**Wind-up walking robot boy: product brief**

**Who and why**
- Adult collectors and gift buyers want a pocket-size tin robot that winds up and walks across a desk.
- The figure is a boy robot in hood and goggles, with a chest badge, printed in colour all over.
- Our brand sells it online. Returns come from toys that arrive bent, don't run or have lost a part.

**Targets**
- 50,000 a year.
- Fits, ready to run, in our retail box: 75 × 50 × 35 mm inside.
- No more than 30 g.
- Walks upright on a level table on two legs that visibly step.
- Goes at least 80 mm on one winding, and takes at least 5 seconds over it.
- Fully wound in at most five turns of the grip.
- Fingers may put 50 N mm on the winding grip, either way, also when it is fully wound or the feet are held.
- About 500 windings in its life.
- Nothing loose that can be lost.

**Surroundings**
- Dry rooms, 5 to 35 °C; damp warehouses on the way.
- Parcel drops from 1 m, in the retail box.
- Ages 14 and up. Edges must still pass the sharp-edge test of EN 71-1.

**Cost**
- Sells at about €18. Factory cost, packed, at most €3.

**Maker**
- A general toy and small-goods factory with plastic moulding, die casting, turning, milling, presswork, sheet printing, wire and spring forming, plating, rubber moulding and hand assembly. Outside suppliers cover catalogue hardware, gear cutting and packaging.

## Design

## How big, how heavy

I draw the figure 65 mm high, at an estimated 23 g. Stretched to the box's 75 mm it would be 52 mm wide, and the box takes 50 mm.

Three load cases follow:
- Walking: 23 g weighs 0.226 N.
- Winding: 50 N mm on the grip, against a full spring or, backward, against held feet.
- Parcel drops, with the motor as a loose weight inside thin tin.

## The main choices

| Question | Chosen | Loses | Why |
|---|---|---|---|
| Leg motion | Crank below, sliding guide above | Plain hip pivot | Swinging 4.6° about a pivot 33.7 mm up lifts a sole by 0.1 mm |
| Balance | Feet that reach past the middle | Feet side by side | The toy drops onto the lifted foot |
| Pace | Star wheel and swinging pallet | Air vane | The vane needs a further, faster gear stage |
| Motor housing | Moulded acetal | Die-cast zinc | About 4 g becomes 19 g, and the toy 38 g |
| Body split | Front and back | Left and right | The arms need 16.5 mm of draw instead of 5.9 mm |
| Grip | Fixed knob | Loose key | Keys get lost |

## Standing on one foot

Each crank has a throw of 1.35 mm, so a foot lifts 2.7 mm. The leg's eye is 15.5 mm above its sole and the guide is 16.9 mm above the crank. That makes the step 2 × 1.35 × (1 + 15.5/16.9) = 5.2 mm.

The knob and outer shaft, about 0.4 g at 18 mm, pull the centre of mass 0.3 mm to their side. Each foot therefore has a prong at toe and heel that reaches 2.5 mm past the middle, which leaves 2.2 mm in hand. With 0.8 mm corners, the straight landing edge crosses by 1.7 mm.

Both feet have their prongs in the same places. The feet tilt as they swing, so the prongs pass each other's height while the feet are still about 4 mm apart fore and aft. At 3.3 mm wide they clear each other by about 0.7 mm.

## Enough torque almost to the last step

The body rises one throw at each step. This needs 0.226 × 1.35 = 0.31 N mm at the crank, or 1.2 N mm at the main gear through 4:1. With friction I reckon on 1.9 N mm oiled and 3 dry, still to be tested.

The spring is a 0.1 × 4 × 380 mm strip and gives 2πEI/L = 1.14 N mm a turn. Wound three turns from slack, it gives 3.4 N mm and drops below 1.9 after 1.3 turns. So I coil it to 8.3 free turns and let a 12.5 mm pocket hold it at 11.1. Three turns then give about 6.6 N mm by this formula; I design with 7. The strip makes at most 15.9 turns on the 6 mm core, so after at most 15.9 − 11.1 = 4.8 turns the coils shut there at about 1,300 MPa and stop the knob.

One knob turn gives four crank turns, so eight steps. Three turns give 24 steps, or 124 mm before slip. Over the last four the torque falls from 3.3 N mm to nothing, as the spring's eye lies free, so I count on 20, or 104 mm.

## Spending the rest slowly

Three turns store about 90 mJ, while lifting the body 24 times takes 7 mJ. A second 4:1 stage drives a ten-point star wheel, which throws a steel pallet to and fro. At an estimated 65 swings a second the main gear turns at 65 × 60/(10 × 16) = 24 rpm, and three turns last about 7 s. With its coils shut the spring gives 8.7 N mm, so the star gets at most 8.7/16 = 0.54 N mm from it.

Gears are module 0.4 and 0.3, with 32 and 8 teeth. The pinions are shifted outward, which thickens their roots. Nylon runs against acetal at both meshes.

## Fingers against the train

There is no slipping clutch, so every piece in the path takes its share of 50 N mm. When the knob is forced back, a full spring adds up to 17 % from the ratchet to the legs, which these sums leave out unless they say so.

- **Knob:** half of the shaft's flat, 0.57 × 6.3 mm at a mean lever of 0.29 mm, bears about 48 MPa. Acetal yields at about 65; a knurl helps.
- **Arbor:** its flatted end, taken as a 1.1 mm round bar, sees 190 MPa in shear.
- **Ratchet:** two pawls share 50/2.43 = 21 N, about 27 MPa on their ends.
- **Main gear:** 50/6.4 = 7.8 N on teeth 2.2 mm wide gives about 32 MPa, or 38 with the full spring. Damp PA6 yields at about 45, so this is the closest place.
- **Crank:** 12.5 N mm puts 9.3 N on one leg. With the gear's push added, the cover's bearing takes up to about 16 N on 1.2 mm², or 13 MPa.
- **Spring hook:** at least 50/6.25 = 8 N, and about 9 N as the shut coils pull it inward, or 22 MPa in the strip. Bending in the hook governs: up to 9 × 0.65 = 5.9 N mm, or 880 MPa.

## Closing tin round a motor

The seam runs round the sides. Arbor and legs cross it, so open notches serve and the finished motor is simply laid in. Five lips of the front shell roll over the rear flange, and their raw edge curls back against it.

The housing needs no bracket. Its long edges lie against chest and back, a yoke bears in the shoulders, and ribs reach the trunk's sides.

## Pieces at 50,000 a year

The €3 aim rules out turned shafts, cut brass gears and screws. It also makes both legs alike, from one die.

| Piece | No. | Material | Process, and what it asks |
|---|---|---|---|
| Front shell | 1 | steel DC01, 0.25 mm | Printed flat, drawn twice, trimmed, cut edges rounded; lips rolled last |
| Rear shell | 1 | steel DC01, 0.25 mm | Same, without lips |
| Leg | 2 | S355, 0.5 mm | Progressive die; one bend; tumbled free of burrs |
| Knob | 1 | acetal | Moulded; draft |
| Motor case, motor cover | 1 each | acetal | Moulded; 1 mm walls, 0.5° draft, no slides |
| Spring divider | 1 | steel DC01, 0.3 mm | Stamped flat |
| Mainspring | 1 | spring steel | Strip, coiled and hooked |
| Winding arbor, crankshaft | 1 each | steel C45 | Cold headed from 1.5 mm wire, then knurled |
| Ratchet hub, crank gear | 1 each | acetal | Moulded; gates in dimples |
| Eccentric, leg retainer | 2 each | acetal | Moulded; blind bores |
| Main gear, escape wheel | 1 each | PA6 | Moulded; gates in dimples |
| Pallet | 1 | steel DC01, 1 mm | Stamped; points true to the hole |
| Pivot pin | 2 | steel | Bought, ISO 2338 1 × 8 |
| Guide pin | 1 | steel | Bought, ISO 2338 1.5 × 16 |

There are no cables or hoses.

## Test first, close last

1. Press the hub on the arbor and the crank gear on the crankshaft.
2. Press the pivot pins into the case. Add spring, arbor, divider, main gear, escape wheel, pallet and crankshaft.
3. Oil, fit the cover, run the motor and stake the case's four pegs.
4. Press in the guide pin. Add each leg with its eccentric and retainer, then the knob.
5. Lay the works in the rear shell, add the front shell and roll the lips.
6. Try the walk, and true the feet.
7. Close the toy between its two packing trays, and box it.

Rolled lips crack when reopened, so a closed toy is replaced, not repaired.

## Check against the brief

- **Figure:** hood, goggles and badge are drawn; the colour print isn't in the model yet and must be drawn.
- **Volume:** not shown; every made piece comes from a die, mould, header or spring former, but machine and assembly times, and who heads the shafts, must be settled.
- **Box:** met; 65 mm high, 45 mm over arm and knob, 28 mm at full stride, in 75 × 50 × 35 mm.
- **Mass:** met by estimate, 23 g of 30; to be weighed.
- **Upright, stepping walk:** to be tested. A side slope of a few degrees rocks it onto its other foot.
- **80 mm and 5 s:** to be tested. I estimate 90 to 100 mm in 6 to 12 s, as the feet slip at each change. A dry train stops sooner.
- **Five turns:** met; three are advised, and the coils shut after at most 4.8.
- **50 N mm:** to be tested, a damp main gear and the knob's flat first. Teeth that give must be made wider.
- **500 windings:** to be tested. At three turns the spring sees 6 × 7/(4 × 0.1²) = 1,050 MPa, and 1,300 if wound until it stops; the strip's grade must be chosen for that.
- **Nothing loose:** to be tested. There is no separate key, but the knob is held by its press fit alone.
- **Damp, and 5 to 35 °C:** to be tested. Swollen nylon eats into the escapement's small clearance. Legs, mainspring and cut tin edges are bare steel and would rust: they need plating, oil and lacquer.
- **Parcel drops:** to be tested. The middle of the knob's grip stands 18.6 mm outside the arbor's bearing, and 10 N sideways there bends the arbor at 560 MPa. About 10 N on the tips of one foot's prongs starts to bend the ankle. Loose in the box, with its 10 mm of spare height to stop in, a 1 m fall would put at least 0.226 × 1,000/10 = 23 N on the feet. So two formed PET trays, front and back, hold the toy by its shells, under the hands too, and stay open round knob and feet. In the middle of the box the knob has (50 − 45)/2 = 2.5 mm before it meets the wall, and the feet have (75 − 65)/2 = 5 mm. To stop the toy short of that, the trays must put at least 0.226 × 1,000/2.5 = 90 N on the shells in a fall on the knob's side, and 45 N in one on the feet; the drops must show whether the tin dents. The model has the toy alone, without the trays.
- **Sharp edges:** to be tested. Cut edges stay open at neck, wrists and underside, and on the feet. Both shells' are rounded after trimming, and the legs are tumbled free of burrs, since fingers hold the feet at every winding. The model draws all these edges square.
- **€3:** not costed; to be priced, trays included, before release. Served by moulded gears, headed shafts, staked pegs and the shared leg.

There is no stop lever, so the hand must hold the feet while winding.

design.py (build123d, millimetres) builds the pieces and their assembly, and ends with product, the parts list, where each made piece names the folder of its shop programs. Its other words: bodies: what moves as one, the first standing still; joins: how the copies of a body hold; joints: a tree, each at 0 in the pose drawn; flexible: thin and springy; loops: pins that close a linkage; couples: gears, screws, belts and cables; followers: pushed along until they touch; springs: their two ends; order: each copy with the way it comes from, and how far; show: about six seconds of the product at work; set: formed after fitting; along: threaded on before the wire is fixed; pushed: stays until it is moved on; limbs: a latch, tab or flap that bends as part of its piece; yearly: how many are made in a year; spec: the ratings, loads, sizes and flows of such a product; drives: what moves each axis; tolerances: datums, sizes and fits that matter, by piece. Part 1 of 2:

FILE: design.py
"""Tinplate wind-up walker: two drawn shells, a spring motor and two crank-driven legs.

The figure faces +x and its knob points to -y. The shells are built with X across, Y up and
Z out of the seam; all other pieces with X forward, Y up and Z toward the knob.
"""
import math
from functools import cache

from build123d import *


def polar(radius, angle, centre=(0, 0)):
    return centre[0] + radius * math.cos(math.radians(angle)), centre[1] + radius * math.sin(math.radians(angle))


# Shells. Heights count from the sole of the standing foot, depths from the seam.
TIN = 0.25
UNDERSIDE, UNDERSIDE_R = 8, 2.5
TRUNK_R, CHEST, CHEST_DROOP = 10.7, 37.7, 0.15  # the trunk rounds into the shoulders above CHEST, sooner in front
TRUNK_FLAT = 2  # half the flat on chest and back
CROWN, HEAD_R, CROWN_R, CHEEK_R, JAW = 63.2, 10.9, 8.7, 32, 41
TEMPLE = CROWN - CROWN_R
FACE_SUNK = 0.35  # the face lies back in the hood
CHIN = (46.8, 10.1, 6, 0.2, 3)  # height, depth in the middle, radius in plan, flat, edge radius
GOGGLES = (50.4, 11.4, 8.5, 2.6, 3)
BROW = (55.3, 10.8, 7.5, 0.2, 1.9)
BADGE_AT, BADGE_D, BADGE_TOP, BADGE_EDGE = 34.1, 4.6, 11.7, 1.5
ARM_TOP, ARM_END, ARM_DEPTH, CUFF_DEPTH, ARM_R, DELTOID, DELTOID_R = 43.2, 19.4, 5.9, 5.4, 2.8, 37, 12
ARM_REACH, SHOULDER_R, HAND_R = 16.5, 5, 3.2  # the arms from the front
NECK_BLEND, ARM_BLEND, FACE_BLEND, DIE_R = 1.5, 1.2, 0.6, 0.5
FLANGE, RIM, KEEL, TRIM_R = 1.2, 0.65, 0.35, 0.9  # the flange under the lips, between them, and underneath
CURL_R = 0.35  # inside a rolled lip
HEAD_LIP_END, ARM_LIP_END, ARM_LIP_SWEEP, HIP_LIP = 48.2, 27.2, 80, (10.6, 17.3)
NECK_SLIT = (ARM_TOP + RIM, 48)  # between the lips of head and arm the flange is trimmed back to the wall, and the seam lies open
ARBOR_NOTCH, LEG_NOTCH_L, LEG_NOTCH_W = 2.4, 12, 1.8

# Gear train, and its axes as (forward, up). With all bearing play open, each mesh keeps a contact ratio of 1.13.
MAIN_MODULE, ESCAPE_MODULE, PRESSURE_ANGLE = 0.4, 0.3, 20
SHIFT, SPREAD, PINION_TIP, WHEEL_TIP, DEDENDUM, BACKLASH = 0.5, 0.43, 0.9, 1.05, 1.3, 0.2  # in modules; the centres spread for the pinion's shift
WHEEL_TEETH, PINION_TEETH = 32, 8  # both stages
CRANK_AT, GUIDE_AT, THROW = (0, 16.8), (0, 33.7), 1.35  # a step of 5.2 and a lift of 2.7
TO_ARBOR, TO_ESCAPE = 86, 180  # directions from the crank
PALLET_LEAN, PALLET_SPAN = 12, 4.4  # the pallet lies under the escape wheel, a little ahead
CENTRES, RATIO = (WHEEL_TEETH + PINION_TEETH) / 2 + SPREAD, WHEEL_TEETH / PINION_TEETH
ARBOR_AT = polar(MAIN_MODULE * CENTRES, TO_ARBOR, CRANK_AT)
ESCAPE_AT = polar(ESCAPE_MODULE * CENTRES, TO_ESCAPE, CRANK_AT)
PALLET_AT = polar(PALLET_SPAN, 270 + PALLET_LEAN, ESCAPE_AT)

# Wire sizes and fits
SHAFT_D, PIN_D, PIN_L, GUIDE_L = 1.5, 1, 8, 16
RUNNING, SLIP, PALLET_PLAY, PUNCHED_PLAY, END_PLAY, LEG_PLAY, TOUCH = 0.06, 0.05, 0.1, 0.2, 0.15, 0.1, 0.02  # clearances
TIGHT = 0.04  # the plain press fits; flats carry their torque
PRESS_BAND, WIRE_BAND = [-0.05, 0.02], [-0.015, 0.01]  # on the moulded bores that must grip, and on the plated crankshaft
LENGTH_ROOM = 0.3  # in a blind seat, for the length tolerance of an ISO 2338 pin
LEAD_IN, WIDE_LEAD_IN, DRAFT, FLOOR_R = 0.2, 0.3, 0.5, 0.3
DIMPLE_D, DIMPLE_H = 0.7, 0.25  # a gate's stub stays inside its dimple

# Motor case, cover and divider
CASE_SIDE, CASE_FRONT, CASE_TOP, CASE_R, EDGE_R, WALL = 5.6, 10, 37.1, 3, 0.6, 1
CASE_BOTTOM = UNDERSIDE + TIN + SLIP
YOKE_AT, YOKE_R = 32, 1.5  # its corners bear so many degrees up the inside of the shoulders
STAY_AT, STAY_L, STAY_T, STAY_R = (7.7, 27.8), 7.5, 1.2, 0.5  # ribs that centre the motor in the trunk
TRACK_D, PAD_H = 8.4, 0.3  # the leg slides on a ring round the eccentric and on pads at the three pins
POCKET_D, HOOK_AT, HOOK_GAP = 12.5, 45, 20  # the gap in its wall, in degrees
BOSS_D, PIN_BOSS_D, PIN_SEAT_L, ROOM_R = 3.3, 2.8, 2.4, 0.5
PEG_D, PEGS = 1.5, [(-8.1, 33.9), (8.1, 33.9), (8.1, 11.5), (-8.1, 21.8)]
PEG_PROUD, STAKE_D, STAKE_H, STAKE_R = 2.2, 2.4, 0.8, 0.5  # a peg's end as moulded, and its head as staked
DIVIDER_T, DIVIDER_INSET = 0.3, 0.2
DIVIDER_MARGIN = 0.5  # round what turns in its holes
COLLAR_D, COLLAR_L = 2.5, 0.2  # collars keep the teeth off the divider

# Mainspring, 0.1 x 4 x 380, drawn run down. It is coiled to 8.3 free turns and the pocket's wall holds it at 11.1, which is the preload.
# It gives 3.3 N mm after half a turn of the knob and 7 after three; soon after four the coils shut on the core, at 8.7 N mm.
STRIP_T, STRIP_W, HALF_COILS = 0.1, 4, 19
SHUT_STRAIN = 0.0063  # 1,300 MPa all along the shut coils
TANG_R, TANG_L, HOOK_L, HOOK_WRAP = 0.45, 0.3, 1, 140  # the hook has room to swing into line with the pull
CORE_D, CORE_FLAT, NOSE_D, NOSE_L = 6, 0.7, 4.4, 1  # the nose is smaller than the tang's circle
WRAP_R, LAST_COIL_R = CORE_D / 2 + STRIP_T, POCKET_D / 2 - STRIP_T - SLIP
FIRST_COIL_R, HOOK_R = LAST_COIL_R - HALF_COILS * STRIP_T / 2, (POCKET_D + WALL) / 2 - LAST_COIL_R
TANG_TIP = (WRAP_R - TANG_R - TANG_L, -TANG_R)
HOOK_CENTRE = polar(LAST_COIL_R + HOOK_R, HOOK_AT)
HOOK_TIP = polar(HOOK_L, HOOK_AT + 90 - HOOK_WRAP, polar(HOOK_R, HOOK_AT + 180 - HOOK_WRAP, HOOK_CENTRE))
LOOSE_RADII = [WRAP_R + (FIRST_COIL_R - WRAP_R) * share for share in (0, 1 / 4, 3 / 4)]
COIL_RADII = [FIRST_COIL_R + STRIP_T * (half + 0.5) / 2 for half in range(HALF_COILS)]
EYE_BENDS = [(TANG_R, 90), *[(radius, 180) for radius in LOOSE_RADII]]
SPRING_BENDS = [*EYE_BENDS, *[(radius, 180) for radius in COIL_RADII], (LAST_COIL_R, HOOK_AT), (HOOK_R, -HOOK_WRAP)]

# Planes across the motor, toward the knob
INSIDE = CASE_SIDE - WALL
SPRING_PLANE = END_PLAY - INSIDE
PARTING = SPRING_PLANE + STRIP_W + END_PLAY
DECK = PARTING + DIVIDER_T
GEAR_PLANE = DECK + END_PLAY + COLLAR_L
MAIN_PLANE = DECK + 3 * END_PLAY  # the main gear clears the divider with all its end play and tilt
HEADROOM = INSIDE - END_PLAY - GEAR_PLANE
CORE_TOP = PARTING - 2 * END_PLAY - MAIN_PLANE

# Ratchet, wheels and escapement
RATCHET_TEETH, RATCHET_ROOT, RATCHET_TIP, RATCHET_RAMP, RATCHET_LAND, RATCHET_AT = 6, 2.25, 2.6, 24, 2, 30
PAWLS, PAWL_T, PAWL_W, PAWL_LEAN, PAWL_L = 4, 0.6, 1.3, 10, 3.4
MAIN_W, RIM_R, SPOKE_W, SPOKE_AT, PILOT_D, HUB_D = 2.2, 5, 1, 70, 2.8, 4.2
CRANK_WHEEL_AT, CRANK_WHEEL_W, CRANK_HUB_D = 2.8, 1.1, 5.2
STAR_TEETH, STAR_TIP, STAR_ROOT, STAR_FOOT, STAR_LAND, STAR_T, STAR_AT = 10, 2.7, 2, 8, 1.2, 1.1, 6
STAR_COLLAR_D = 2
CORE_GATE, MAIN_GATE = (1.6, 0, SPRING_PLANE - MAIN_PLANE), (*polar(1.45, SPOKE_AT), INSIDE - END_PLAY - MAIN_PLANE)  # the dimples
CRANK_GATE, STAR_GATE = (2, 0, HEADROOM), (*polar(1.4, STAR_AT), 0)
PALLET_T, PALLET_SWING, TAIL_L = 1, [-8, 12], 7.8  # the swing ends on the star's teeth
EXIT_JAW = 1.9  # its face stands so far out that three teeth of swollen nylon keep their drop between the jaws
TAIL_ROOT = [(2.8, -2.1), (3.25, -0.1)]
PALLET_CORNERS = [(-1.5, 2.55, 0), (-2.8, 2.77, 0.3), (-2, -1.25, 1.5), *[(*polar(TAIL_L, -PALLET_LEAN, root), 1) for root in TAIL_ROOT],
                  (*TAIL_ROOT[1], 0.5), (3.2, 2.4, 0.3), (EXIT_JAW, 2.7, 0), (EXIT_JAW, 1.45, 0.3), (-1.65, 1.45, 0.3)]  # x, y and radius

# Legs
LEG_T, LEG_W, BEND_R = 0.5, 6, 0.8
FOOT_L, FOOT_OUT, FOOT_R, PRONG_ROOT, PRONG_TIP, PRONG_R = 22.5, 13.5, 1.5, 4.4, 3.3, 0.8  # tips slimmed to pass each other
PRONG_PAST = 2.5  # the prongs reach past the middle, so that heel and toe land under the centre of mass
EYE_AT, EYE_W, EYE_FLAT, THIGH_W, THIGH_DROP, THIGH_TOP, THIGH_R = 15.5, 11.4, 5, 8.6, 6.2, 21.5, 3.8  # as much steel beside the eye as in the shank
THIGH_CORNERS = [(LEG_W / 2, -THIGH_DROP, 2), (EYE_W / 2, -EYE_FLAT / 2, 3), (EYE_W / 2, EYE_FLAT / 2, 3), (THIGH_W / 2, THIGH_TOP, THIGH_R)]  # x, y and radius
WINDOW_W, WINDOW_H, WINDOW_R = 5.2, 5.2, 1  # clears the arbor
PAD_PLANE = CASE_SIDE + PAD_H
LEG_PLANE = PAD_PLANE + LEG_PLAY
WINDOW_AT, SLOT_AT = ARBOR_AT[1] - CRANK_AT[1], GUIDE_AT[1] - CRANK_AT[1]

# Shafts and what is pressed on them
HEAD_AF, HEAD_D, HEAD_L = 1.9, 2.6, 2  # the arbor's square head drives the hub and stops it
KNURL_D, KNURL_L, KNOB_KNURL_D = 2.4, 0.9, 1.4  # over the crests: the crankshaft's collar, and the arbor's end, which is thinner than its journals
KNURL_BITE = 0.04  # a side. Only the crests enter the acetal, which flows into the valleys; the roots are clear of the bore
FLAT_AT = 0.4  # the flats for the eccentrics and the knob, from the axis
JOURNAL_D, CHEEK_D, CHEEK_T, ECCENTRIC_BORE, BORE_FLOOR = 5.2, 6.8, 0.8, 3.3, 0.8
SLEEVE_D, RETAINER_D = 3.1, 5.4
JOURNAL_AT, SLEEVE_L = CASE_SIDE + LEG_PLAY, LEG_T + 2 * LEG_PLAY
JOURNAL_L = PAD_PLANE + SLEEVE_L - JOURNAL_AT
CRANK_END, RETAINER_BORE = JOURNAL_AT + ECCENTRIC_BORE, GUIDE_L / 2 - PAD_PLANE + LENGTH_ROOM
ARBOR_L, ARBOR_TAIL = 30.5, 5.8
KNOB_D, KNOB_L, KNOB_RIBS, RIB_DEPTH, KNOB_DOME, DOME_D = 5.8, 4, 32, 0.2, 0.4, 5.2
STEM_D, STEM_L, KNOB_BORE = 3.6, 4, 6.5
KNOB_AT = ARBOR_L - ARBOR_TAIL - KNOB_BORE

# The knob takes three turns, at eight steps each.
TURNS, STEPS_SHOWN = 3, 17

UPWARD, DOWNWARD = (Align.CENTER, Align.CENTER, Align.MIN), (Align.CENTER, Align.CENTER, Align.MAX)
BELOW = Rot(180, 0, 0)  # for a hole that enters from the underside
ABOUT_FACE = Rot(0, 180, 0)  # for the left side


def bore(diameter, depth=None):
    """A hole with a lead-in at its mouth."""
    CounterSinkHole(diameter / 2, diameter / 2 + LEAD_IN, depth, 90)


def dimple(place):
    """The recess round a pin gate, in a face that looks along Z either way."""
    with Locations(place):
        Cylinder(DIMPLE_D / 2, 2 * DIMPLE_H, mode=Mode.SUBTRACT)


def square(across, corners):
    """A square with its corners left round, as the header forms it."""
    with BuildSketch() as section:
        Rectangle(across, across)
        Circle(corners / 2, mode=Mode.INTERSECT)
    return section.face()


def flatted(diameter, flat_at=FLAT_AT):
    """The section of a shaft's end, with its flat toward -X."""
    with BuildSketch() as section:
        Circle(diameter / 2)
        split(bisect_by=Plane.YZ.offset(-flat_at))
    return section.face()


def socket(section, depth):
    """The room for a shaft's flats, from a mouth at the origin up Z, with a lead-in."""
    with BuildPart() as room:
        extrude(section, depth, dir=(0, 0, 1))
        extrude(offset(section, LEAD_IN / 2, kind=Kind.INTERSECTION, mode=Mode.PRIVATE), LEAD_IN, dir=(0, 0, 1), taper=30)
    return room.part


def drafted(outline, start, end):
    """A prism along Z that narrows from start to end, to leave its mould."""
    with BuildPart() as prism:
        extrude(outline, abs(end - start), dir=(0, 0, 1))
        draft(prism.faces().filter_by(Axis.Z, reverse=True), Plane.XY, DRAFT)
        if end < start:
            mirror(about=Plane.XY, mode=Mode.REPLACE)
    return Pos(0, 0, start) * prism.part


def corner_at(sketch, x, y):
    return sketch.vertices().sort_by_distance((x, y, 0))[0]


def edges_at(part, z):
    return part.edges().filter_by_position(Axis.Z, z - TOUCH, z + TOUCH).filter_by(Plane.XY)


def off_the_seam(edges):
    return [edge for edge in edges if edge.center().Z > TIN]


# The figure. Each body takes a wall: 0 gives its outside, TIN the room inside.


def trunk_profile(wall, bottom):
    radius = TRUNK_R - wall
    with BuildSketch() as profile:
        with BuildLine():
            Polyline((0, CHEST + radius), (0, bottom), (radius, bottom), (radius, CHEST))
            CenterArc((0, CHEST), radius, 0, 90)
        make_face()
    return profile.face()


def trunk_body(wall, droop):
    """Half a round-topped trunk, whose shoulders fall by droop for each mm out of the seam."""
    profile = trunk_profile(wall, 0)
    with BuildPart() as upright:
        revolve(Pos(TRUNK_FLAT, 0) * profile, Axis((TRUNK_FLAT, 0, 0), (0, 1, 0)), -90)
        extrude(Rot(0, -90, 0) * profile, TRUNK_FLAT, dir=(1, 0, 0))
        mirror(about=Plane.YZ)
    with BuildPart() as trunk:
        add(upright.part.transform_geometry(Matrix([[1, 0, 0, 0], [0, 1, -droop, 0], [0, 0, 1, 0]])) if droop else upright.part)
        split(bisect_by=Plane.ZX.offset(UNDERSIDE + wall))
        fillet(off_the_seam(trunk.faces().sort_by(Axis.Y)[0].edges()), UNDERSIDE_R - wall)
    return trunk.part


def head_line(wall, down_to):
    """Cheek and crown of one side, from a height up to the middle."""
    drop = math.degrees(math.asin((TEMPLE - down_to) / CHEEK_R))
    with BuildLine() as line:
        CenterArc((HEAD_R - CHEEK_R, TEMPLE), CHEEK_R - wall, -drop, drop)
        crown = CenterArc((HEAD_R - CROWN_R, TEMPLE), CROWN_R - wall, 0, 90)
        Line(crown @ 1, (0, CROWN - wall))
    return line.wire()


def head_profile(wall):
    side = head_line(wall, JAW)
    with BuildSketch() as profile:
        with BuildLine():
            add(side)
            Polyline(side @ 1, (0, (side @ 0).Y), side @ 0)
        make_face()
    return profile.face()


def face_band(wall, height, depth, radius, flat, edge):
    """A rounded band across the face, tighter than the head, so that it dies away at the sides."""
    with BuildPart() as band:
        with Locations((0, height, depth - radius)):
            Cylinder(radius - wall, flat + 2 * (edge - wall), rotation=(90, 0, 0))
        fillet(band.edges().filter_by(GeomType.CIRCLE), edge - wall)
        split(bisect_by=Plane.XY.offset(depth - radius + wall + TIN))
    return band.part


def badge_body(wall):
    """A round boss on the chest, with sides at 45 degrees."""
    top_r = BADGE_D / 2 - wall * math.tan(math.radians(45 / 2))
    with BuildPart() as badge:
        with Locations((0, BADGE_AT, BADGE_TOP - wall)):
            Cone(top_r + 2 * BADGE_EDGE, top_r, 2 * BADGE_EDGE, align=DOWNWARD)
        fillet(badge.edges().sort_by(Axis.Z)[-1], BADGE_EDGE - wall)
    return badge.part


def arms_outline(wall):
    with BuildSketch() as outline:
        with Locations((0, (ARM_TOP + ARM_END) / 2)):
            Rectangle(2 * (ARM_REACH - wall), ARM_TOP - ARM_END - 2 * wall)
        fillet(outline.vertices().group_by(Axis.Y)[-1], SHOULDER_R - wall)
        fillet(outline.vertices().group_by(Axis.Y)[0], HAND_R - wall)
    return outline.face()


def arms_body(wall):
    """Both arms as one bar: deepest at the upper arm, falling toward the cuff and over the shoulder."""
    outline, taper = arms_outline(wall), math.degrees(math.atan2(ARM_DEPTH - CUFF_DEPTH, DELTOID - ARM_END))
    with BuildPart() as arms:
        extrude(outline, TRUNK_R)
        with BuildSketch(Plane.YZ):
            with BuildLine():
                shoulder = CenterArc((DELTOID, ARM_DEPTH - DELTOID_R), DELTOID_R - wall, 0, 90 + taper)
                forearm = PolarLine(shoulder @ 1, DELTOID, direction=shoulder % 1)
                Polyline(forearm @ 1, ((forearm @ 1).X, ARM_DEPTH - DELTOID_R), shoulder @ 0)
            make_face()
        extrude(amount=2 * ARM_REACH, both=True, mode=Mode.INTERSECT)
        rims = [edge for face in arms.faces().sort_by(Axis.Z)[-2:] for edge in face.edges()]
        fillet([edge for edge in rims if rims.count(edge) == 1], ARM_R - wall)
    return arms.part


@cache
def figure_body(wall, front):
    """Half the figure, all blended together, on the flat land of its flange."""
    sunk, droop = (FACE_SUNK, CHEST_DROOP) if front else (0, 0)
    head = head_profile(wall)
    features = [(face_band(wall, *band), FACE_BLEND) for band in (CHIN, GOGGLES, BROW) if front]
    features += [(trunk_body(wall, droop), NECK_BLEND), (arms_body(wall), ARM_BLEND)]
    features += [(badge_body(wall), FACE_BLEND)] if front else []
    with BuildPart() as figure:
        revolve(Pos(0, 0, -sunk) * head, Axis((0, 0, -sunk), (0, 1, 0)), -180)
        split(bisect_by=Plane.XY)
        for body, blend in features:
            add(body)
            fillet(off_the_seam(figure.edges(Select.NEW)), blend + wall)
        with Locations((0, (CROWN + UNDERSIDE) / 2, TIN - wall)):
            Box(3 * ARM_REACH, CROWN + UNDERSIDE, UNDERSIDE_R, align=DOWNWARD)
        land = figure.faces().filter_by(Plane.XY).sort_by(Axis.Z)[1]
        fillet(land.inner_wires()[0].edges(), DIE_R + wall)
    return figure.part


@cache
def seam_outline(margin, corner_r=TRIM_R):
    """The figure's outline in the plane of the seam, with a margin round it."""
    trunk, head, arms = trunk_profile(0, UNDERSIDE), head_profile(0), arms_outline(0)
    with BuildSketch() as outline:
        add([Pos(TRUNK_FLAT, 0) * trunk, head])
        with Locations((0, UNDERSIDE)):
            Rectangle(TRUNK_FLAT, JAW, align=Align.MIN)
        mirror(about=Plane.YZ)
        fillet(outline.vertices().group_by(Axis.Y)[0], UNDERSIDE_R)
        add(arms)
        offset(amount=margin + corner_r)
        offset(amount=-corner_r)
    return outline.face()


def trimmed_figure(front):
    figure, outline, neck = figure_body(0, front), seam_outline(RIM), seam_outline(SLIP, NECK_BLEND)
    with BuildPart() as trimmed:
        add(figure)
        extrude(outline, 2 * HEAD_R, dir=(0, 0, 1), mode=Mode.INTERSECT)
        with BuildSketch():
            with Locations((0, sum(NECK_SLIT) / 2)):
                Rectangle(2 * ARM_REACH, NECK_SLIT[1] - NECK_SLIT[0])
            add(neck, mode=Mode.SUBTRACT)
        extrude(amount=HEAD_R, both=True, mode=Mode.SUBTRACT)
        split(bisect_by=Plane.ZX.offset(UNDERSIDE - KEEL))
    return trimmed.part


def seam_section(front, rolled):
    """Across the closed seam: the flange, and on the front shell its lip, flat as trimmed or rolled onto the rear flange."""
    with BuildSketch() as section:
        if front and rolled:
            with Locations((FLANGE, -CURL_R)):
                Circle(CURL_R + TIN)
                Circle(CURL_R, mode=Mode.SUBTRACT)
            with Locations((FLANGE, -TIN)):
                Rectangle(FLANGE, FLANGE, align=(Align.MAX, Align.MIN), mode=Mode.SUBTRACT)
        elif front:
            with Locations((FLANGE, 0)):
                Rectangle(1.5 * math.pi * (CURL_R + TIN / 2) + CURL_R - TIN, TIN, align=Align.MIN)
        with Locations((FLANGE, 0)):
            Rectangle(FLANGE - DIE_R - SLIP, TIN, align=(Align.MAX, Align.MIN))
    return section.face()


def seam_lips(front, rolled):
    """The five closed stretches of the seam: over the head, and down each arm and each hip."""
    section, head = seam_section(front, rolled), head_line(0, HEAD_LIP_END)
    with BuildLine() as arm:
        Line((ARM_REACH, ARM_LIP_END), (ARM_REACH, ARM_TOP - SHOULDER_R))
        CenterArc((ARM_REACH - SHOULDER_R, ARM_TOP - SHOULDER_R), SHOULDER_R, 0, ARM_LIP_SWEEP)
    with BuildLine() as hip:
        Line(*[(TRUNK_R + TRUNK_FLAT, height) for height in HIP_LIP])
    with BuildPart() as lips:
        for path in (head, arm.wire(), hip.wire()):
            ahead = path % 0
            sweep(Plane(path @ 0, x_dir=(ahead.Y, -ahead.X, 0), z_dir=-ahead) * section, path)
        mirror(about=Plane.YZ)
    return lips.part


def shell_body(front, rolled):
    outside, room, lips = trimmed_figure(front), figure_body(TIN, front), seam_lips(front, rolled)
    hand = 1 if front else -1  # the halves face opposite ways
    with BuildPart() as shell:
        add(outside)
        add(room, mode=Mode.SUBTRACT)
        add(lips)
        with BuildSketch(Plane.YZ):
            with Locations((ARBOR_AT[1], hand * ARBOR_AT[0] - ARBOR_NOTCH / 2)):
                SlotCenterToCenter(ARBOR_NOTCH, ARBOR_NOTCH, rotation=90)
        extrude(amount=-hand * 2 * ARM_REACH, mode=Mode.SUBTRACT)
        with BuildSketch(Plane.XZ):
            with GridLocations(2 * LEG_PLANE + LEG_T, 0, 2, 1):
                SlotOverall(LEG_NOTCH_L, LEG_NOTCH_W, rotation=90)
        extrude(amount=-UNDERSIDE - UNDERSIDE_R, mode=Mode.SUBTRACT)
    return shell.part


def make_front_shell(rolled=True):
    return shell_body(True, rolled)


def make_rear_shell():
    return shell_body(False, False)


def make_leg():
    """Origin in the eye, Z outward. Turned half round, the same piece serves the other side."""
    bend_top, notch = LEG_T + BEND_R - EYE_AT, LEG_T + BEND_R
    outer, inner, overlap_end = FOOT_OUT - LEG_PLANE, -LEG_PLANE - PRONG_PAST, PRONG_PAST - LEG_PLANE
    prong_angle = math.degrees(math.atan2(notch - overlap_end, PRONG_ROOT - PRONG_TIP))
    with BuildPart() as leg:
        with BuildSketch() as upright:
            side = [(LEG_W / 2, bend_top), *[corner[:2] for corner in THIGH_CORNERS]]
            Polygon(*side, *[(-x, y) for x, y in reversed(side)], align=None)
            for x, y, radius in THIGH_CORNERS:
                fillet([corner_at(upright, hand * x, y) for hand in (-1, 1)], radius)
            Circle((JOURNAL_D + PUNCHED_PLAY) / 2, mode=Mode.SUBTRACT)
            with Locations((0, WINDOW_AT)):
                RectangleRounded(WINDOW_W, WINDOW_H, WINDOW_R, mode=Mode.SUBTRACT)
            with Locations((0, SLOT_AT)):
                SlotCenterToCenter(2 * THROW + PUNCHED_PLAY, SLEEVE_D + PUNCHED_PLAY, rotation=90, mode=Mode.SUBTRACT)
        extrude(amount=LEG_T)
        revolve(leg.faces().sort_by(Axis.Y)[0], Axis((0, bend_top, notch), (1, 0, 0)), -90)
        with BuildSketch(Plane.XZ.offset(EYE_AT)) as sole:
            with Locations((0, inner)):
                Rectangle(FOOT_L, outer - inner, align=(Align.CENTER, Align.MIN))
                Rectangle(FOOT_L - 2 * PRONG_TIP, overlap_end - inner, align=(Align.CENTER, Align.MIN), mode=Mode.SUBTRACT)
            with Locations((0, overlap_end)):
                Trapezoid(FOOT_L - 2 * PRONG_TIP, notch - overlap_end, prong_angle, align=(Align.CENTER, Align.MIN), mode=Mode.SUBTRACT)
            fillet(sole.vertices().group_by(Axis.Y)[0], PRONG_R)
            fillet(sole.vertices().group_by(Axis.Y)[-1], FOOT_R)
            fillet([corner_at(sole, side * (FOOT_L / 2 - PRONG_ROOT), notch) for side in (-1, 1)], LEG_T)
        extrude(amount=-LEG_T)
    return leg.part


def make_knob():
    """Origin in the mouth of its socket, whose floor stops on the arbor's end. The flat turns the arbor, and the knurl keeps the knob on."""
    rib = ((0, -0.1), (0, 0.1), (RIB_DEPTH, 0.4), (RIB_DEPTH, 0.6))  # depth, and share of the pitch
    rim, neck_r = (DOME_D / 2, STEM_L + KNOB_L), STEM_D / 2 + STEM_L * math.tan(math.radians(2 * DRAFT))
    with BuildPart() as knob:
        with BuildSketch(Plane.XY.offset(STEM_L)):
            Polygon(*[polar(KNOB_D / 2 - depth, (k + share) * 360 / KNOB_RIBS) for k in range(KNOB_RIBS) for depth, share in rib], align=None)
        extrude(amount=KNOB_L, taper=DRAFT)
        with BuildSketch(Plane.XZ):
            with BuildLine():
                Polyline((0, rim[1] + KNOB_DOME), (0, 0), (STEM_D / 2, 0), (neck_r, STEM_L), (rim[0], STEM_L), rim)
                TangentArc((0, rim[1] + KNOB_DOME), rim, tangent=(1, 0))
            make_face()
        revolve()
        add(socket(flatted(KNOB_KNURL_D - 2 * KNURL_BITE), KNOB_BORE), mode=Mode.SUBTRACT)
    return knob.part


# The motor


def case_outline(inset=0):
    with BuildSketch() as outline:
        with Locations((0, (CASE_TOP + CASE_BOTTOM) / 2)):
            RectangleRounded(2 * (CASE_FRONT - inset), CASE_TOP - CASE_BOTTOM - 2 * inset, CASE_R - inset)
    return outline.face()


def yoke_outline(inset=0):
    """The top of the case, which carries the shells by their shoulders."""
    x, y = polar(CASE_FRONT - YOKE_R, YOKE_AT, (0, CHEST))
    foot = CASE_TOP - CASE_R
    with BuildSketch() as outline:
        Polygon((-x, foot), (x, foot), (x, y - CHEST_DROOP * (x + YOKE_R)), (-x, y), align=None)
        offset(amount=YOKE_R - inset)
    return outline.face()


def pocket_wall():
    """The ring round the spring, tied to the crank's boss and to two posts. It ends in a round nose, over which the spring is hooked."""
    outer_r, ends = POCKET_D / 2 + WALL, (HOOK_AT, HOOK_AT + HOOK_GAP)
    with BuildSketch() as wall:
        with Locations(ARBOR_AT):
            Circle(outer_r)
        with Locations(CRANK_AT):
            Circle(BOSS_D / 2)
            Rectangle(BOSS_D, SLOT_AT, align=(Align.CENTER, Align.MIN))
        with Locations(PEGS[-1]):
            Rectangle(outer_r, BOSS_D, align=(Align.MIN, Align.CENTER))
        fillet(wall.vertices().filter_by(lambda corner: abs(math.dist((corner.X, corner.Y), ARBOR_AT) - outer_r) < TOUCH and corner.X < BOSS_D), ROOM_R)
        with Locations(ARBOR_AT):
            Circle(POCKET_D / 2, mode=Mode.SUBTRACT)
            Polygon((0, 0), *[polar(POCKET_D, end) for end in ends], align=None, mode=Mode.SUBTRACT)
            with Locations(*[polar(outer_r - WALL / 2, end) for end in ends]):
                Circle(WALL / 2)
    return wall.sketch


def case_half(rim, side, pocket):
    """A tray with five posts and the yoke above it. Its edges nest in the trunk, and two stays reach the trunk's side."""
    outline, yoke, inner, hollow = case_outline(), yoke_outline(), case_outline(WALL), yoke_outline(WALL)
    outer, floor = side * CASE_SIDE, side * INSIDE
    stay_end = TRUNK_FLAT + STAY_R + math.sqrt((TRUNK_R - TIN - STAY_R) ** 2 - (STAY_AT[0] + STAY_T / 2 - STAY_R) ** 2)
    with BuildSketch() as footprint:
        add([outline, yoke])
        fillet([corner_at(footprint, end * CASE_FRONT, CASE_TOP) for end in (-1, 1)], WALL)
    with BuildSketch() as room:
        add(inner)
        with Locations(*PEGS, GUIDE_AT):
            Circle(BOSS_D / 2, mode=Mode.SUBTRACT)
        with Locations(GUIDE_AT):
            Rectangle(BOSS_D, BOSS_D, align=(Align.CENTER, Align.MIN), mode=Mode.SUBTRACT)
        offset(amount=-ROOM_R)
        offset(amount=ROOM_R)
        if pocket:
            add(pocket, mode=Mode.SUBTRACT)
    with BuildSketch() as yoke_room:
        add(hollow)
        split(bisect_by=Plane.ZX.offset(CASE_TOP))
        fillet(yoke_room.vertices().group_by(Axis.Y)[0], ROOM_R)
    with BuildSketch() as stays:
        with Locations(STAY_AT, (-STAY_AT[0], STAY_AT[1])):
            SlotOverall(STAY_L, STAY_T, rotation=90)
    with BuildSketch(Plane.XY.offset(outer)) as track:
        with Locations(CRANK_AT):
            Circle(TRACK_D / 2 + WALL)
            Circle(TRACK_D / 2, mode=Mode.SUBTRACT)
        with Locations(ESCAPE_AT, PALLET_AT):
            Circle(BOSS_D / 2)
        fillet(track.vertices().filter_by(lambda corner: corner.X < 0 and abs(math.dist((corner.X, corner.Y), CRANK_AT) - TRACK_D / 2 - WALL) < TOUCH), ROOM_R)
        with Locations(GUIDE_AT):
            Circle(RETAINER_D / 2)
    with BuildPart() as tray:
        add(drafted(footprint.face(), rim, outer))
        fillet(edges_at(tray, outer), EDGE_R)
        border = edges_at(tray, outer)
        add([drafted(face, rim, floor) for face in (*room.faces(), yoke_room.face())], mode=Mode.SUBTRACT)
        fillet(edges_at(tray, floor), FLOOR_R)
        add([drafted(face, outer, side * stay_end) for face in stays.faces()])
        fillet(edges_at(tray, side * stay_end), STAY_R)
        extrude(track.sketch, side * PAD_H)
        fillet(edges_at(tray, outer) - border, LEAD_IN)
    return tray.part


def make_motor_case(staked=True):
    """The left half: the spring's pocket, and the pegs that locate the cover and are staked over it."""
    tray, top = case_half(PARTING, -1, pocket_wall()), Plane.XY.offset(PARTING)
    with BuildSketch() as bosses:
        with Locations(ESCAPE_AT, PALLET_AT):
            Circle(PIN_BOSS_D / 2)
    with BuildPart() as case:
        add(tray)
        for boss in bosses.faces():
            add(drafted(boss, -INSIDE, PARTING))
            fillet(case.edges(Select.LAST).group_by(Axis.Z)[0], FLOOR_R)
        with Locations(top):
            with Locations(ARBOR_AT):
                Cone(POCKET_D / 2 - WIDE_LEAD_IN, POCKET_D / 2 + WIDE_LEAD_IN, 2 * WIDE_LEAD_IN, align=DOWNWARD, mode=Mode.SUBTRACT)
            with Locations(ESCAPE_AT, PALLET_AT):
                bore(PIN_D - TIGHT / 2, PIN_SEAT_L + LENGTH_ROOM)
            with Locations(CRANK_AT):
                bore(SHAFT_D + RUNNING)
            with Locations(GUIDE_AT):
                bore(SHAFT_D - TIGHT)
        with Locations((*ARBOR_AT, -INSIDE)):
            bore(SHAFT_D + RUNNING)
        with BuildSketch(top):
            with Locations(*PEGS):
                Circle(PEG_D / 2)
        extrude(amount=CASE_SIDE - PARTING + (0 if staked else PEG_PROUD), taper=DRAFT)
        if staked:
            with Locations(*[(*place, CASE_SIDE) for place in PEGS]):
                Cylinder(STAKE_D / 2, STAKE_H, align=UPWARD)
        fillet(case.edges().group_by(Axis.Z)[-1], STAKE_R if staked else LEAD_IN)
    return case.part


def make_motor_cover():
    """The right half, over the wheels; the pegs' roots and the three pins dowel it to the case. A boss keeps the pallet in the plane of the star wheel,
    and blind holes shut the pivot pins in."""
    tray, boss_end, pin_end = case_half(DECK, 1, None), DECK + PALLET_T + 2 * END_PLAY, PARTING - PIN_SEAT_L + PIN_L + SLIP
    with BuildSketch() as boss:
        with Locations(PALLET_AT):
            Circle(PIN_BOSS_D / 2)
    with BuildPart() as cover:
        add(tray)
        add(drafted(boss.face(), INSIDE, boss_end))
        fillet(cover.edges(Select.LAST).group_by(Axis.Z)[-1], FLOOR_R)
        for axis, mouth in ((PALLET_AT, boss_end), (ESCAPE_AT, INSIDE)):
            with Locations(Pos(*axis, mouth) * BELOW):
                bore(PIN_D + TOUCH, pin_end - mouth)
        with Locations(*[Pos(*place, DECK) * BELOW for place in PEGS]):
            bore(PEG_D + TOUCH)
        with Locations((*GUIDE_AT, PAD_PLANE)):
            bore(SHAFT_D - TIGHT)
        with Locations(*[Pos(*place, INSIDE) * BELOW for place in (ARBOR_AT, CRANK_AT)]):
            bore(SHAFT_D + RUNNING)
    return cover.part


DIVIDER_HOLES = [(ARBOR_AT, 2 * RATCHET_TIP + DIVIDER_MARGIN), *[(place, SHAFT_D + DIVIDER_MARGIN) for place in (CRANK_AT, GUIDE_AT)],
                 *[(place, PIN_D + 2 * PUNCHED_PLAY) for place in (ESCAPE_AT, PALLET_AT)], *[(place, PEG_D + PUNCHED_PLAY) for place in PEGS]]


def make_spring_divider():
    """The plate that shuts the spring in its pocket, away from the wheels. It goes on over the ratchet, once the spring is hooked."""
    outline = case_outline(DIVIDER_INSET)
    with BuildPart() as divider:
        extrude(outline, DIVIDER_T)
        for place, diameter in DIVIDER_HOLES:
            with Locations(place):
                Hole(diameter / 2)
    return divider.part


def make_mainspring():
    """One strip: a tang behind the hub's step, a turn and a half that lie free, the other coils packed against the pocket's wall, and a hook over its nose."""
    with BuildPart() as spring:
        with BuildSketch():
            Circle(LAST_COIL_R + TOUCH)
            Circle(FIRST_COIL_R + TOUCH, mode=Mode.SUBTRACT)
            with BuildLine():
                strip = PolarLine(TANG_TIP, TANG_L, 0)
                for radius, angle in EYE_BENDS:
                    strip = JernArc(strip @ 1, strip % 1, radius, angle)
            trace(line_width=STRIP_T)
            with BuildLine():
                hook = CenterArc(HOOK_CENTRE, HOOK_R, HOOK_AT + 180, -HOOK_WRAP)
                Line(hook @ 1, HOOK_TIP)
            trace(line_width=STRIP_T)
        extrude(amount=STRIP_W)
    return spring.part


def gear_outline(module, pinion):
    """Involute teeth, the first on +X. Pinions are shifted outward and stubbed; wheels are unshifted and give the backlash."""
    teeth, shift, addendum, backlash = (PINION_TEETH, SHIFT, PINION_TIP, 0) if pinion else (WHEEL_TEETH, 0, WHEEL_TIP, BACKLASH)
    angle, pitch_r = math.radians(PRESSURE_ANGLE), module * teeth / 2
    base_r, root_r, tip_r = pitch_r * math.cos(angle), pitch_r - module * (DEDENDUM - shift), pitch_r + module * (addendum + shift)
    thickness = module * (math.pi / 2 + 2 * shift * math.tan(angle) - backlash)
    start_r = max(base_r, root_r + module / 2)

    def flank(radius):
        roll = math.acos(min(base_r / radius, 1))
        return polar(radius, math.degrees(thickness / (2 * pitch_r) + math.tan(angle) - angle - math.tan(roll) + roll))

    with BuildSketch() as tooth:
        with BuildLine():
            side = ThreePointArc(flank(start_r), flank((start_r + tip_r) / 2), flank(tip_r))
            Polyline(side @ 1, ((side @ 1).X, 0), (0, 0), polar(root_r, 180 / teeth), flank(root_r), side @ 0)
        make_face()
        fillet(corner_at(tooth, *flank(root_r)), 0.3 * module)
        mirror(about=Plane.XZ)
    with BuildSketch() as gear:
        Circle(root_r - module)
        with PolarLocations(0, teeth):
            add(tooth.sketch)
    return gear.face()


def make_ratchet_hub():
    """Saw teeth round a well for the main gear's pilot; below the divider, the core. Its coned nose enters the spring's eye at any angle,
    its step catches the tang in the first turn, and its flat lets the tang ride out if the knob is turned back."""
    top, foot = PAWL_W - END_PLAY, SPRING_PLANE - MAIN_PLANE
    step = (CORE_D / 2 - CORE_FLAT, TANG_TIP[1] + STRIP_T / 2 + TOUCH)
    with BuildPart() as hub:
        with BuildSketch(Plane.XY.offset(CORE_TOP)) as core:
            Circle(CORE_D / 2)
            with Locations(step):
                Rectangle(2 * CORE_FLAT, CORE_D, align=(Align.MIN, Align.MAX), mode=Mode.SUBTRACT)
            fillet(corner_at(core, CORE_D / 2, 0), TANG_R - STRIP_T / 2)
            fillet(corner_at(core, *step), STRIP_T)
        extrude(amount=foot - CORE_TOP)
        with BuildSketch(Plane.XZ):
            Polygon((NOSE_D / 2, foot), (CORE_D, foot), (CORE_D, foot + NOSE_L * (2 * CORE_D - NOSE_D) / (CORE_D - NOSE_D)), align=None)
        revolve(mode=Mode.SUBTRACT)
        with BuildSketch(Plane.XY.offset(CORE_TOP)):
            Circle(RATCHET_ROOT)
            with PolarLocations(0, RATCHET_TEETH, RATCHET_AT):
                Polygon((0, 0), polar(RATCHET_ROOT, -RATCHET_RAMP), polar(RATCHET_TIP, -RATCHET_LAND), (RATCHET_TIP, 0), align=None)
        extrude(amount=top - CORE_TOP)
        with Locations((0, 0, top)):
            Hole(PILOT_D / 2 + LEG_PLAY, top + SLIP)
        fillet(edges_at(hub, -SLIP), LEAD_IN)
        with Locations((0, 0, foot)):
            add(socket(square(HEAD_AF - TIGHT, HEAD_D - TIGHT), HEAD_L), mode=Mode.SUBTRACT)
        with Locations(Pos(0, 0, foot + HEAD_L) * BELOW):
            bore(SHAFT_D + TOUCH)
        dimple(CORE_GATE)
    return hub.part


def pawl_corners(length):
    """A leaf from its tip outward. It leans away from the tangent, so that the drive presses it deeper into the ratchet."""
    tip = [(RATCHET_ROOT + TOUCH + across, TOUCH) for across in (0, PAWL_T / math.cos(math.radians(PAWL_LEAN)))]
    return [*tip, *[polar(length, 90 - PAWL_LEAN, corner) for corner in reversed(tip)]]


def make_main_gear():
    """Inside the toothed rim lie four leaf pawls, and above them the spokes. Hub and pilot run on the arbor through the whole width of the teeth."""
    teeth = Rot(0, 0, 180 / WHEEL_TEETH) * gear_outline(MAIN_MODULE, False)
    with BuildSketch() as window:
        Circle(RIM_R)
        with PolarLocations(0, PAWLS):
            Polygon(*pawl_corners(RIM_R), align=None, mode=Mode.SUBTRACT)
        fillet(window.vertices().filter_by(lambda corner: math.hypot(corner.X, corner.Y) > RIM_R - TOUCH and abs(corner.Y) > TOUCH), LEAD_IN)
    with BuildSketch(Plane.XY.offset(PAWL_W)) as openings:
        Circle(RIM_R)
        Circle(HUB_D / 2, mode=Mode.SUBTRACT)
        with PolarLocations(0, PAWLS, SPOKE_AT):
            Rectangle(RIM_R + WALL, SPOKE_W, align=(Align.MIN, Align.CENTER), mode=Mode.SUBTRACT)
        fillet(openings.vertices().filter_by(lambda corner: abs(corner.Y) > TOUCH), FLOOR_R)
    with BuildPart() as gear:
        extrude(teeth, MAIN_W)
        extrude(window.sketch, PAWL_W, mode=Mode.SUBTRACT)
        extrude(openings.sketch, MAIN_W, mode=Mode.SUBTRACT)
        with Locations((0, 0, PAWL_W)):
            Cylinder(HUB_D / 2, INSIDE - END_PLAY - MAIN_PLANE - PAWL_W, align=UPWARD)
        Cylinder(PILOT_D / 2, PAWL_W, align=UPWARD)
        chamfer(gear.faces().filter_by(Plane.XY).sort_by_distance((0, 0, 0))[0].edges(), LEG_PLAY)
        with Locations(BELOW):
            bore(SHAFT_D + RUNNING)
        dimple(MAIN_GATE)
    return gear.part


def make_crank_gear():
    """The pinion meshes with the main gear and only slips over the shaft. The wheel above it, where the wall is thick, is pressed home on the shaft's collar, and drives the escape pinion."""
    pinion, wheel = gear_outline(MAIN_MODULE, True), gear_outline(ESCAPE_MODULE, False)
    with BuildPart() as gear:
        extrude(pinion, CRANK_WHEEL_AT)
        extrude(Plane.XY.offset(CRANK_WHEEL_AT) * wheel, CRANK_WHEEL_W)
        Cylinder(COLLAR_D / 2, COLLAR_L, align=DOWNWARD)
        with Locations((0, 0, HEADROOM)):
            Cylinder(CRANK_HUB_D / 2, HEADROOM - CRANK_WHEEL_AT, align=DOWNWARD)
            bore(KNURL_D - 2 * KNURL_BITE, KNURL_L)
        with Locations((0, 0, HEADROOM - KNURL_L)):
            bore(SHAFT_D + TOUCH)
        dimple(CRANK_GATE)
    return gear.part


def make_escape_wheel():
    pinion = gear_outline(ESCAPE_MODULE, True)
    point = ((STAR_ROOT, -STAR_FOOT), (STAR_TIP, -STAR_LAND), (STAR_TIP, STAR_LAND), (STAR_ROOT, STAR_FOOT))
    with BuildPart() as wheel:
        with BuildSketch():
            Polygon(*[polar(radius, STAR_AT + k * 360 / STAR_TEETH + angle) for k in range(STAR_TEETH) for radius, angle in point], align=None)
        extrude(amount=STAR_T)
        extrude(Plane.XY.offset(STAR_T) * pinion, HEADROOM - STAR_T)
        dimple(STAR_GATE)
        Cylinder(STAR_COLLAR_D / 2, COLLAR_L, align=DOWNWARD)
        with Locations(Pos(0, 0, -COLLAR_L) * BELOW):
            bore(PIN_D + RUNNING)
    return wheel.part


def make_pallet():
    """An anchor over two and a half teeth, whose faces slide up to a friction of 0.65. The inertia of its tail holds it to about 65 swings a second. Oiled, it also lets the wheel be turned back."""
    with BuildPart() as pallet:
        with BuildSketch() as outline:
            Polygon(*[corner[:2] for corner in PALLET_CORNERS], align=None)
            for x, y, radius in PALLET_CORNERS:
                if radius:
                    fillet(corner_at(outline, x, y), radius)
        extrude(amount=PALLET_T)
        Hole((PIN_D + PALLET_PLAY) / 2)
    return pallet.part


def pointed_wire(diameter, length, point):
    with BuildPart() as wire:
        Cylinder(diameter / 2, length, align=UPWARD)
        chamfer(wire.edges().filter_by(GeomType.CIRCLE), point)
    return wire.part


def make_guide_pin():
    return pointed_wire(SHAFT_D, GUIDE_L, SHAFT_D / 10)


def make_pivot_pin():
    return pointed_wire(PIN_D, PIN_L, PIN_D / 10)


def make_winding_arbor():
    """Origin in the middle of the motor. The head lies behind the hub, so that the arbor cannot be pulled out. The knob's knurl is on a thinner end, and clears every bore that it passes."""
    wire, end = pointed_wire(SHAFT_D, ARBOR_TAIL + KNOB_AT, LEAD_IN), pointed_wire(KNOB_KNURL_D, KNOB_BORE + STEM_L, LEAD_IN)
    with BuildPart() as arbor:
        add([Pos(0, 0, -ARBOR_TAIL) * wire, Pos(0, 0, KNOB_AT - STEM_L) * end])
        extrude(Plane.XY.offset(SPRING_PLANE) * square(HEAD_AF, HEAD_D), HEAD_L)
        with Locations((-FLAT_AT, 0, KNOB_AT - LEAD_IN)):
            Box(SHAFT_D, SHAFT_D, ARBOR_L, align=(Align.MAX, Align.CENTER, Align.MIN), mode=Mode.SUBTRACT)
    return arbor.part


def make_crankshaft():
    """Origin in its middle. The flats at its ends face opposite ways, and so set the eccentrics half a turn apart. Only the collar is knurled."""
    wire = pointed_wire(SHAFT_D, 2 * CRANK_END, LEAD_IN)
    with BuildPart() as shaft:
        add(Pos(0, 0, -CRANK_END) * wire)
        with Locations((0, 0, GEAR_PLANE + HEADROOM)):
            Cylinder(KNURL_D / 2, KNURL_L, align=DOWNWARD)
        with Locations(Location(), ABOUT_FACE):
            with Locations((-FLAT_AT, 0, CASE_SIDE)):
                Box(SHAFT_D, SHAFT_D, CRANK_END, align=(Align.MAX, Align.CENTER, Align.MIN), mode=Mode.SUBTRACT)
    return shaft.part


def make_eccentric():
    """Origin on the crankshaft's axis. The cheek keeps the leg on the journal; the socket's floor stops on the shaft's end, clear of the case."""
    with BuildPart() as eccentric:
        with Locations((THROW, 0)):
            Cylinder(JOURNAL_D / 2, JOURNAL_L, align=UPWARD)
        chamfer(eccentric.edges().sort_by(Axis.Z)[0], WIDE_LEAD_IN)
        with Locations((THROW, 0, JOURNAL_L)):
            Cylinder(CHEEK_D / 2, CHEEK_T, align=UPWARD)
        with Locations((0, 0, JOURNAL_L)):
            Cylinder(BOSS_D / 2, ECCENTRIC_BORE + BORE_FLOOR - JOURNAL_L, align=UPWARD)
        add(socket(flatted(SHAFT_D - TIGHT, FLAT_AT - TIGHT / 2), ECCENTRIC_BORE), mode=Mode.SUBTRACT)
    return eccentric.part


def make_leg_retainer():
    """A cap on the guide pin, whose sleeve meets the case's pad. The first goes home on the pin's end; the second has room for the longest pin.
    The leg's slot slides on the sleeve, behind the head."""
    with BuildPart() as retainer:
        Cylinder(SLEEVE_D / 2, SLEEVE_L, align=UPWARD)
        chamfer(retainer.edges().sort_by(Axis.Z)[0], LEAD_IN)
        with Locations((0, 0, SLEEVE_L)):
            Cylinder(RETAINER_D / 2, RETAINER_BORE + BORE_FLOOR - SLEEVE_L, align=UPWARD)
        with Locations(BELOW):
            bore(SHAFT_D - TIGHT, RETAINER_BORE)
    return retainer.part




def meshed(angle, teeth, other_teeth, direction):
    """The angle of a wheel that lies in that direction from one at the given angle."""
    return (direction + 180 + 180 / other_teeth - (angle - direction) * teeth / other_teeth) % 360


def leg_pose(crank_angle):
    """Where a leg's eye lies, and how far its slot swings it."""
    eye = polar(THROW, crank_angle, CRANK_AT)
    return eye, math.degrees(math.atan2(eye[0] - GUIDE_AT[0], GUIDE_AT[1] - eye[1]))


CRANK_POSE = meshed(180 / WHEEL_TEETH, WHEEL_TEETH, PINION_TEETH, TO_ARBOR + 180) + 5 * 360 / PINION_TEETH
ESCAPE_POSE = meshed(CRANK_POSE, WHEEL_TEETH, PINION_TEETH, TO_ESCAPE)
(RIGHT_EYE, RIGHT_SWING), (LEFT_EYE, LEFT_SWING) = leg_pose(CRANK_POSE), leg_pose(CRANK_POSE + 180)
BODY = Location(Plane.XZ) * Pos(0, EYE_AT) * Rot(0, 0, -RIGHT_SWING) * Pos(-RIGHT_EYE[0], -RIGHT_EYE[1])
RIGHT, LEFT = (0, -1, 0), (0, 1, 0)


def on(axis, along=0, angle=0):
    """A place on one of the motor's axes, so far toward the knob and turned so far."""
    return BODY * Pos(*axis, along) * Rot(0, 0, angle)


def spot(axis, along=0, beside=(0, 0)):
    return tuple((on(axis, along) * Pos(*beside)).position)


def way(angle):
    """A direction in the body, from forward toward up."""
    return tuple(on(polar(1, angle)).position - BODY.position)

def pawl_limb(k):
    """One leaf of the main gear, which bends outward about its root in the rim."""
    turn, (tip, _, outer, inner) = Rot(0, 0, k * 360 / PAWLS), pawl_corners(PAWL_L)
    ends = [(turn * Pos(*end)).position for end in ((tip[0] - SLIP, -SLIP, -SLIP), (outer[0] + SLIP, outer[1], PAWL_W + TOUCH))]
    root = turn * Pos((inner[0] + outer[0]) / 2, outer[1])
    return {"name": f"pawl {k + 1}", "of": "Main gear-1", "box": [list(map(pick, *ends)) for pick in (min, max)],
            "at": spot(ARBOR_AT, MAIN_PLANE + PAWL_W / 2, tuple(root.position)), "axis": RIGHT, "range": [0, 7]}


def press_seat(axis, along):
    """A moulded bore that is held tight on its shaft."""
    return {"at": [*axis, along], "size": PRESS_BAND}


if __name__ == "__main__":
    leg, eccentric, retainer, pivot_pin = make_leg(), make_eccentric(), make_leg_retainer(), make_pivot_pin()
    assembly = Compound(children=[
        BODY * Rot(0, 90, 0) * make_front_shell(),  # Front shell-1
        BODY * Rot(0, -90, 0) * make_rear_shell(),  # Rear shell-1
        on(RIGHT_EYE, LEG_PLANE, RIGHT_SWING) * leg,  # Leg-1
        on(LEFT_EYE, -LEG_PLANE, LEFT_SWING) * ABOUT_FACE * leg,  # Leg-2
        on(ARBOR_AT, KNOB_AT) * make_knob(),  # Knob-1
        BODY * make_motor_case(),  # Motor case-1
        BODY * make_motor_cover(),  # Motor cover-1
        BODY * Pos(0, 0, PARTING) * make_spring_divider(),  # Spring divider-1
        on(ARBOR_AT, SPRING_PLANE) * make_mainspring(),  # Mainspring-1
        on(ARBOR_AT) * make_winding_arbor(),  # Winding arbor-1
        on(ARBOR_AT, MAIN_PLANE) * make_ratchet_hub(),  # Ratchet hub-1
        on(ARBOR_AT, MAIN_PLANE) * make_main_gear(),  # Main gear-1
        on(CRANK_AT, 0, CRANK_POSE) * make_crankshaft(),  # Crankshaft-1
        on(CRANK_AT, GEAR_PLANE, CRANK_POSE) * make_crank_gear(),  # Crank gear-1
        on(CRANK_AT, JOURNAL_AT, CRANK_POSE) * eccentric,  # Eccentric-1
        on(CRANK_AT, -JOURNAL_AT, CRANK_POSE) * ABOUT_FACE * eccentric,  # Eccentric-2
        on(ESCAPE_AT, GEAR_PLANE, ESCAPE_POSE) * make_escape_wheel(),  # Escape wheel-1
        on(PALLET_AT, DECK + END_PLAY, PALLET_LEAN) * make_pallet(),  # Pallet-1
        *[on(axis, PARTING - PIN_SEAT_L) * pivot_pin for axis in (ESCAPE_AT, PALLET_AT)],  # Pivot pin
        on(GUIDE_AT, PAD_PLANE + RETAINER_BORE - GUIDE_L) * make_guide_pin(),  # Guide pin-1
        on(GUIDE_AT, PAD_PLANE) * retainer,  # Leg retainer-1
        on(GUIDE_AT, -PAD_PLANE) * ABOUT_FACE * retainer,  # Leg retainer-2
    ])

TINPLATE = {"material": "steel DC01", "finish": "#3f5fc0 paint"}  # tinned and printed in the flat
WIRE = {"material": "steel C45", "finish": "nickel"}  # cold drawn
ACETAL = {"material": "acetal (POM)", "finish": "white plastic"}
NYLON = {"material": "PA6", "finish": "#e8dfc0 plastic"}  # runs against acetal at each mesh
product = {
    "name": "Tin",
    "yearly": 50000,
    "pieces": {
        "Front shell": {"folder": "front_shell", **TINPLATE, "set": True},
        "Rear shell": {"folder": "rear_shell", **TINPLATE},
        "Leg": {"folder": "leg", "material": "structural steel S355", "finish": "#9c9566 steel"},
        "Knob": {"folder": "knob", **ACETAL},
        "Motor case": {"folder": "motor_case", **ACETAL, "set": True},
        "Motor cover": {"folder": "motor_cover", **ACETAL},
        "Spring divider": {"folder": "spring_divider", "material": "steel DC01", "finish": "tin"},
        "Mainspring": {"folder": "mainspring", "material": "spring steel", "finish": "steel", "flexible": True},
        "Winding arbor": {"folder": "winding_arbor", **WIRE},
        "Ratchet hub": {"folder": "ratchet_hub", **ACETAL},
        "Main gear": {"folder": "main_gear", **NYLON},
        "Crankshaft": {"folder": "crankshaft", **WIRE},
        "Crank gear": {"folder": "crank_gear", **ACETAL},
        "Eccentric": {"folder": "eccentric", **ACETAL},
        "Escape wheel": {"folder": "escape_wheel", **NYLON},
        "Pallet": {"folder": "pallet", "material": "steel DC01", "finish": "nickel"},
        "Pivot pin": {"bought": f"ISO2338 {PIN_D}x{PIN_L}"},
        "Guide pin": {"bought": f"ISO2338 {SHAFT_D}x{GUIDE_L}"},
        "Leg retainer": {"folder": "leg_retainer", **ACETAL},
    },
    "bodies": {
        "body": ["Front shell-1", "Rear shell-1", "Motor case-1", "Motor cover-1", "Spring divider-1", "Mainspring-1",
                 "Pivot pin-1", "Pivot pin-2", "Guide pin-1", "Leg retainer-1", "Leg retainer-2"],
        "main gear": ["Main gear-1"],
        "arbor": ["Winding arbor-1", "Ratchet hub-1", "Knob-1"],
        "crank": ["Crankshaft-1", "Crank gear-1", "Eccentric-1", "Eccentric-2"],
        "escape wheel": ["Escape wheel-1"],
        "pallet": ["Pallet-1"],
        "right leg": ["Leg-1"],
        "left leg": ["Leg-2"],
    },
    "joins": [
        ["Front shell-1", "Rear shell-1", "crimp"],
        ["Motor case-1", "Motor cover-1", "stake"],
        ["Pivot pin-1", "Motor case-1", "press"],
        ["Pivot pin-2", "Motor case-1", "press"],
        ["Guide pin-1", "Motor case-1", "press"],
        ["Guide pin-1", "Motor cover-1", "press"],
        ["Leg retainer-1", "Guide pin-1", "press"],
        ["Leg retainer-2", "Guide pin-1", "press"],
        ["Ratchet hub-1", "Winding arbor-1", "press"],
        ["Knob-1", "Winding arbor-1", "press"],
        ["Crank gear-1", "Crankshaft-1", "press"],
        ["Eccentric-1", "Crankshaft-1", "press"],
        ["Eccentric-2", "Crankshaft-1", "press"],
    ],
    "tolerances": {
        "Motor case": {"features": [press_seat(axis, PARTING - PIN_SEAT_L / 2) for axis in (GUIDE_AT, ESCAPE_AT, PALLET_AT)]},
        "Motor cover": {"features": [press_seat(GUIDE_AT, INSIDE / 2)]},
        "Leg retainer": {"features": [press_seat((0, 0), RETAINER_BORE / 2)]},
        "Eccentric": {"features": [press_seat((0, 0), ECCENTRIC_BORE / 2)]},
        "Crank gear": {"features": [press_seat((0, 0), HEADROOM - KNURL_L / 2)]},
        "Knob": {"features": [press_seat((0, 0), KNOB_BORE / 2)]},
        "Crankshaft": {"features": [{"at": [hand * SHAFT_D / 2, 0, hand * (JOURNAL_AT + ECCENTRIC_BORE / 2)], "size": WIRE_BAND} for hand in (1, -1)]},
    },
    # "wind" turns the arbor in the main gear, over the pawls; "run" turns both back together.
    "joints": [
        {"name": "run", "type": "hinge", "on": "body", "moves": "main gear", "at": spot(ARBOR_AT, MAIN_PLANE + MAIN_W), "axis": RIGHT},
        {"name": "wind", "type": "hinge", "on": "main gear", "moves": "arbor", "at": spot(ARBOR_AT, MAIN_PLANE + MAIN_W), "axis": LEFT},
        {"name": "crank", "type": "hinge", "on": "body", "moves": "crank", "at": spot(CRANK_AT), "axis": RIGHT},
        {"name": "escape", "type": "hinge", "on": "body", "moves": "escape wheel", "at": spot(ESCAPE_AT), "axis": RIGHT},
        {"name": "pallet", "type": "hinge", "on": "body", "moves": "pallet", "at": spot(PALLET_AT), "axis": RIGHT, "range": PALLET_SWING},
        {"name": "right hip", "type": "hinge", "on": "crank", "moves": "right leg", "at": spot(RIGHT_EYE, LEG_PLANE), "axis": RIGHT},
        {"name": "left hip", "type": "hinge", "on": "crank", "moves": "left leg", "at": spot(LEFT_EYE, -LEG_PLANE), "axis": RIGHT},
    ],
    "loops": [
        {"type": "slot", "between": ["right leg", "body"], "at": spot(GUIDE_AT, LEG_PLANE), "axis": RIGHT, "along": way(90 + RIGHT_SWING)},
        {"type": "slot", "between": ["left leg", "body"], "at": spot(GUIDE_AT, -LEG_PLANE), "axis": RIGHT, "along": way(90 + LEFT_SWING)},
    ],
    "couples": [
        {"follows": "crank", "drive": "escape", "ratio": -1 / RATIO, "between": ["Crank gear-1", "Escape wheel-1"]},
        {"follows": "run", "drive": "crank", "ratio": -1 / RATIO, "between": ["Main gear-1", "Crank gear-1"]},
    ],
    "limbs": [pawl_limb(k) for k in range(PAWLS)],
    "followers": [{"joint": "pallet", "between": ["Pallet-1", "Escape wheel-1"], "pushed": True},
                  *[{"joint": f"pawl {k + 1}", "between": [f"pawl {k + 1}", "Ratchet hub-1"], "toward": -1} for k in range(PAWLS)]],
    "springs": [{"copy": "Mainspring-1", "from": ["body", spot(ARBOR_AT, SPRING_PLANE + STRIP_W / 2, HOOK_TIP)],
                 "to": ["arbor", spot(ARBOR_AT, SPRING_PLANE + STRIP_W / 2, TANG_TIP)]}],
    # Clockwork only, with no electrics: at least 6.9 N mm at three turns, and 8.7 with the coils shut; the walk needs 1.9 oiled and 3 dry.
    "drives": [{"joint": "run", "by": ["Mainspring-1", "Main gear-1"], "rated": 0.0069, "peak": 0.0087, "speed": 150}],
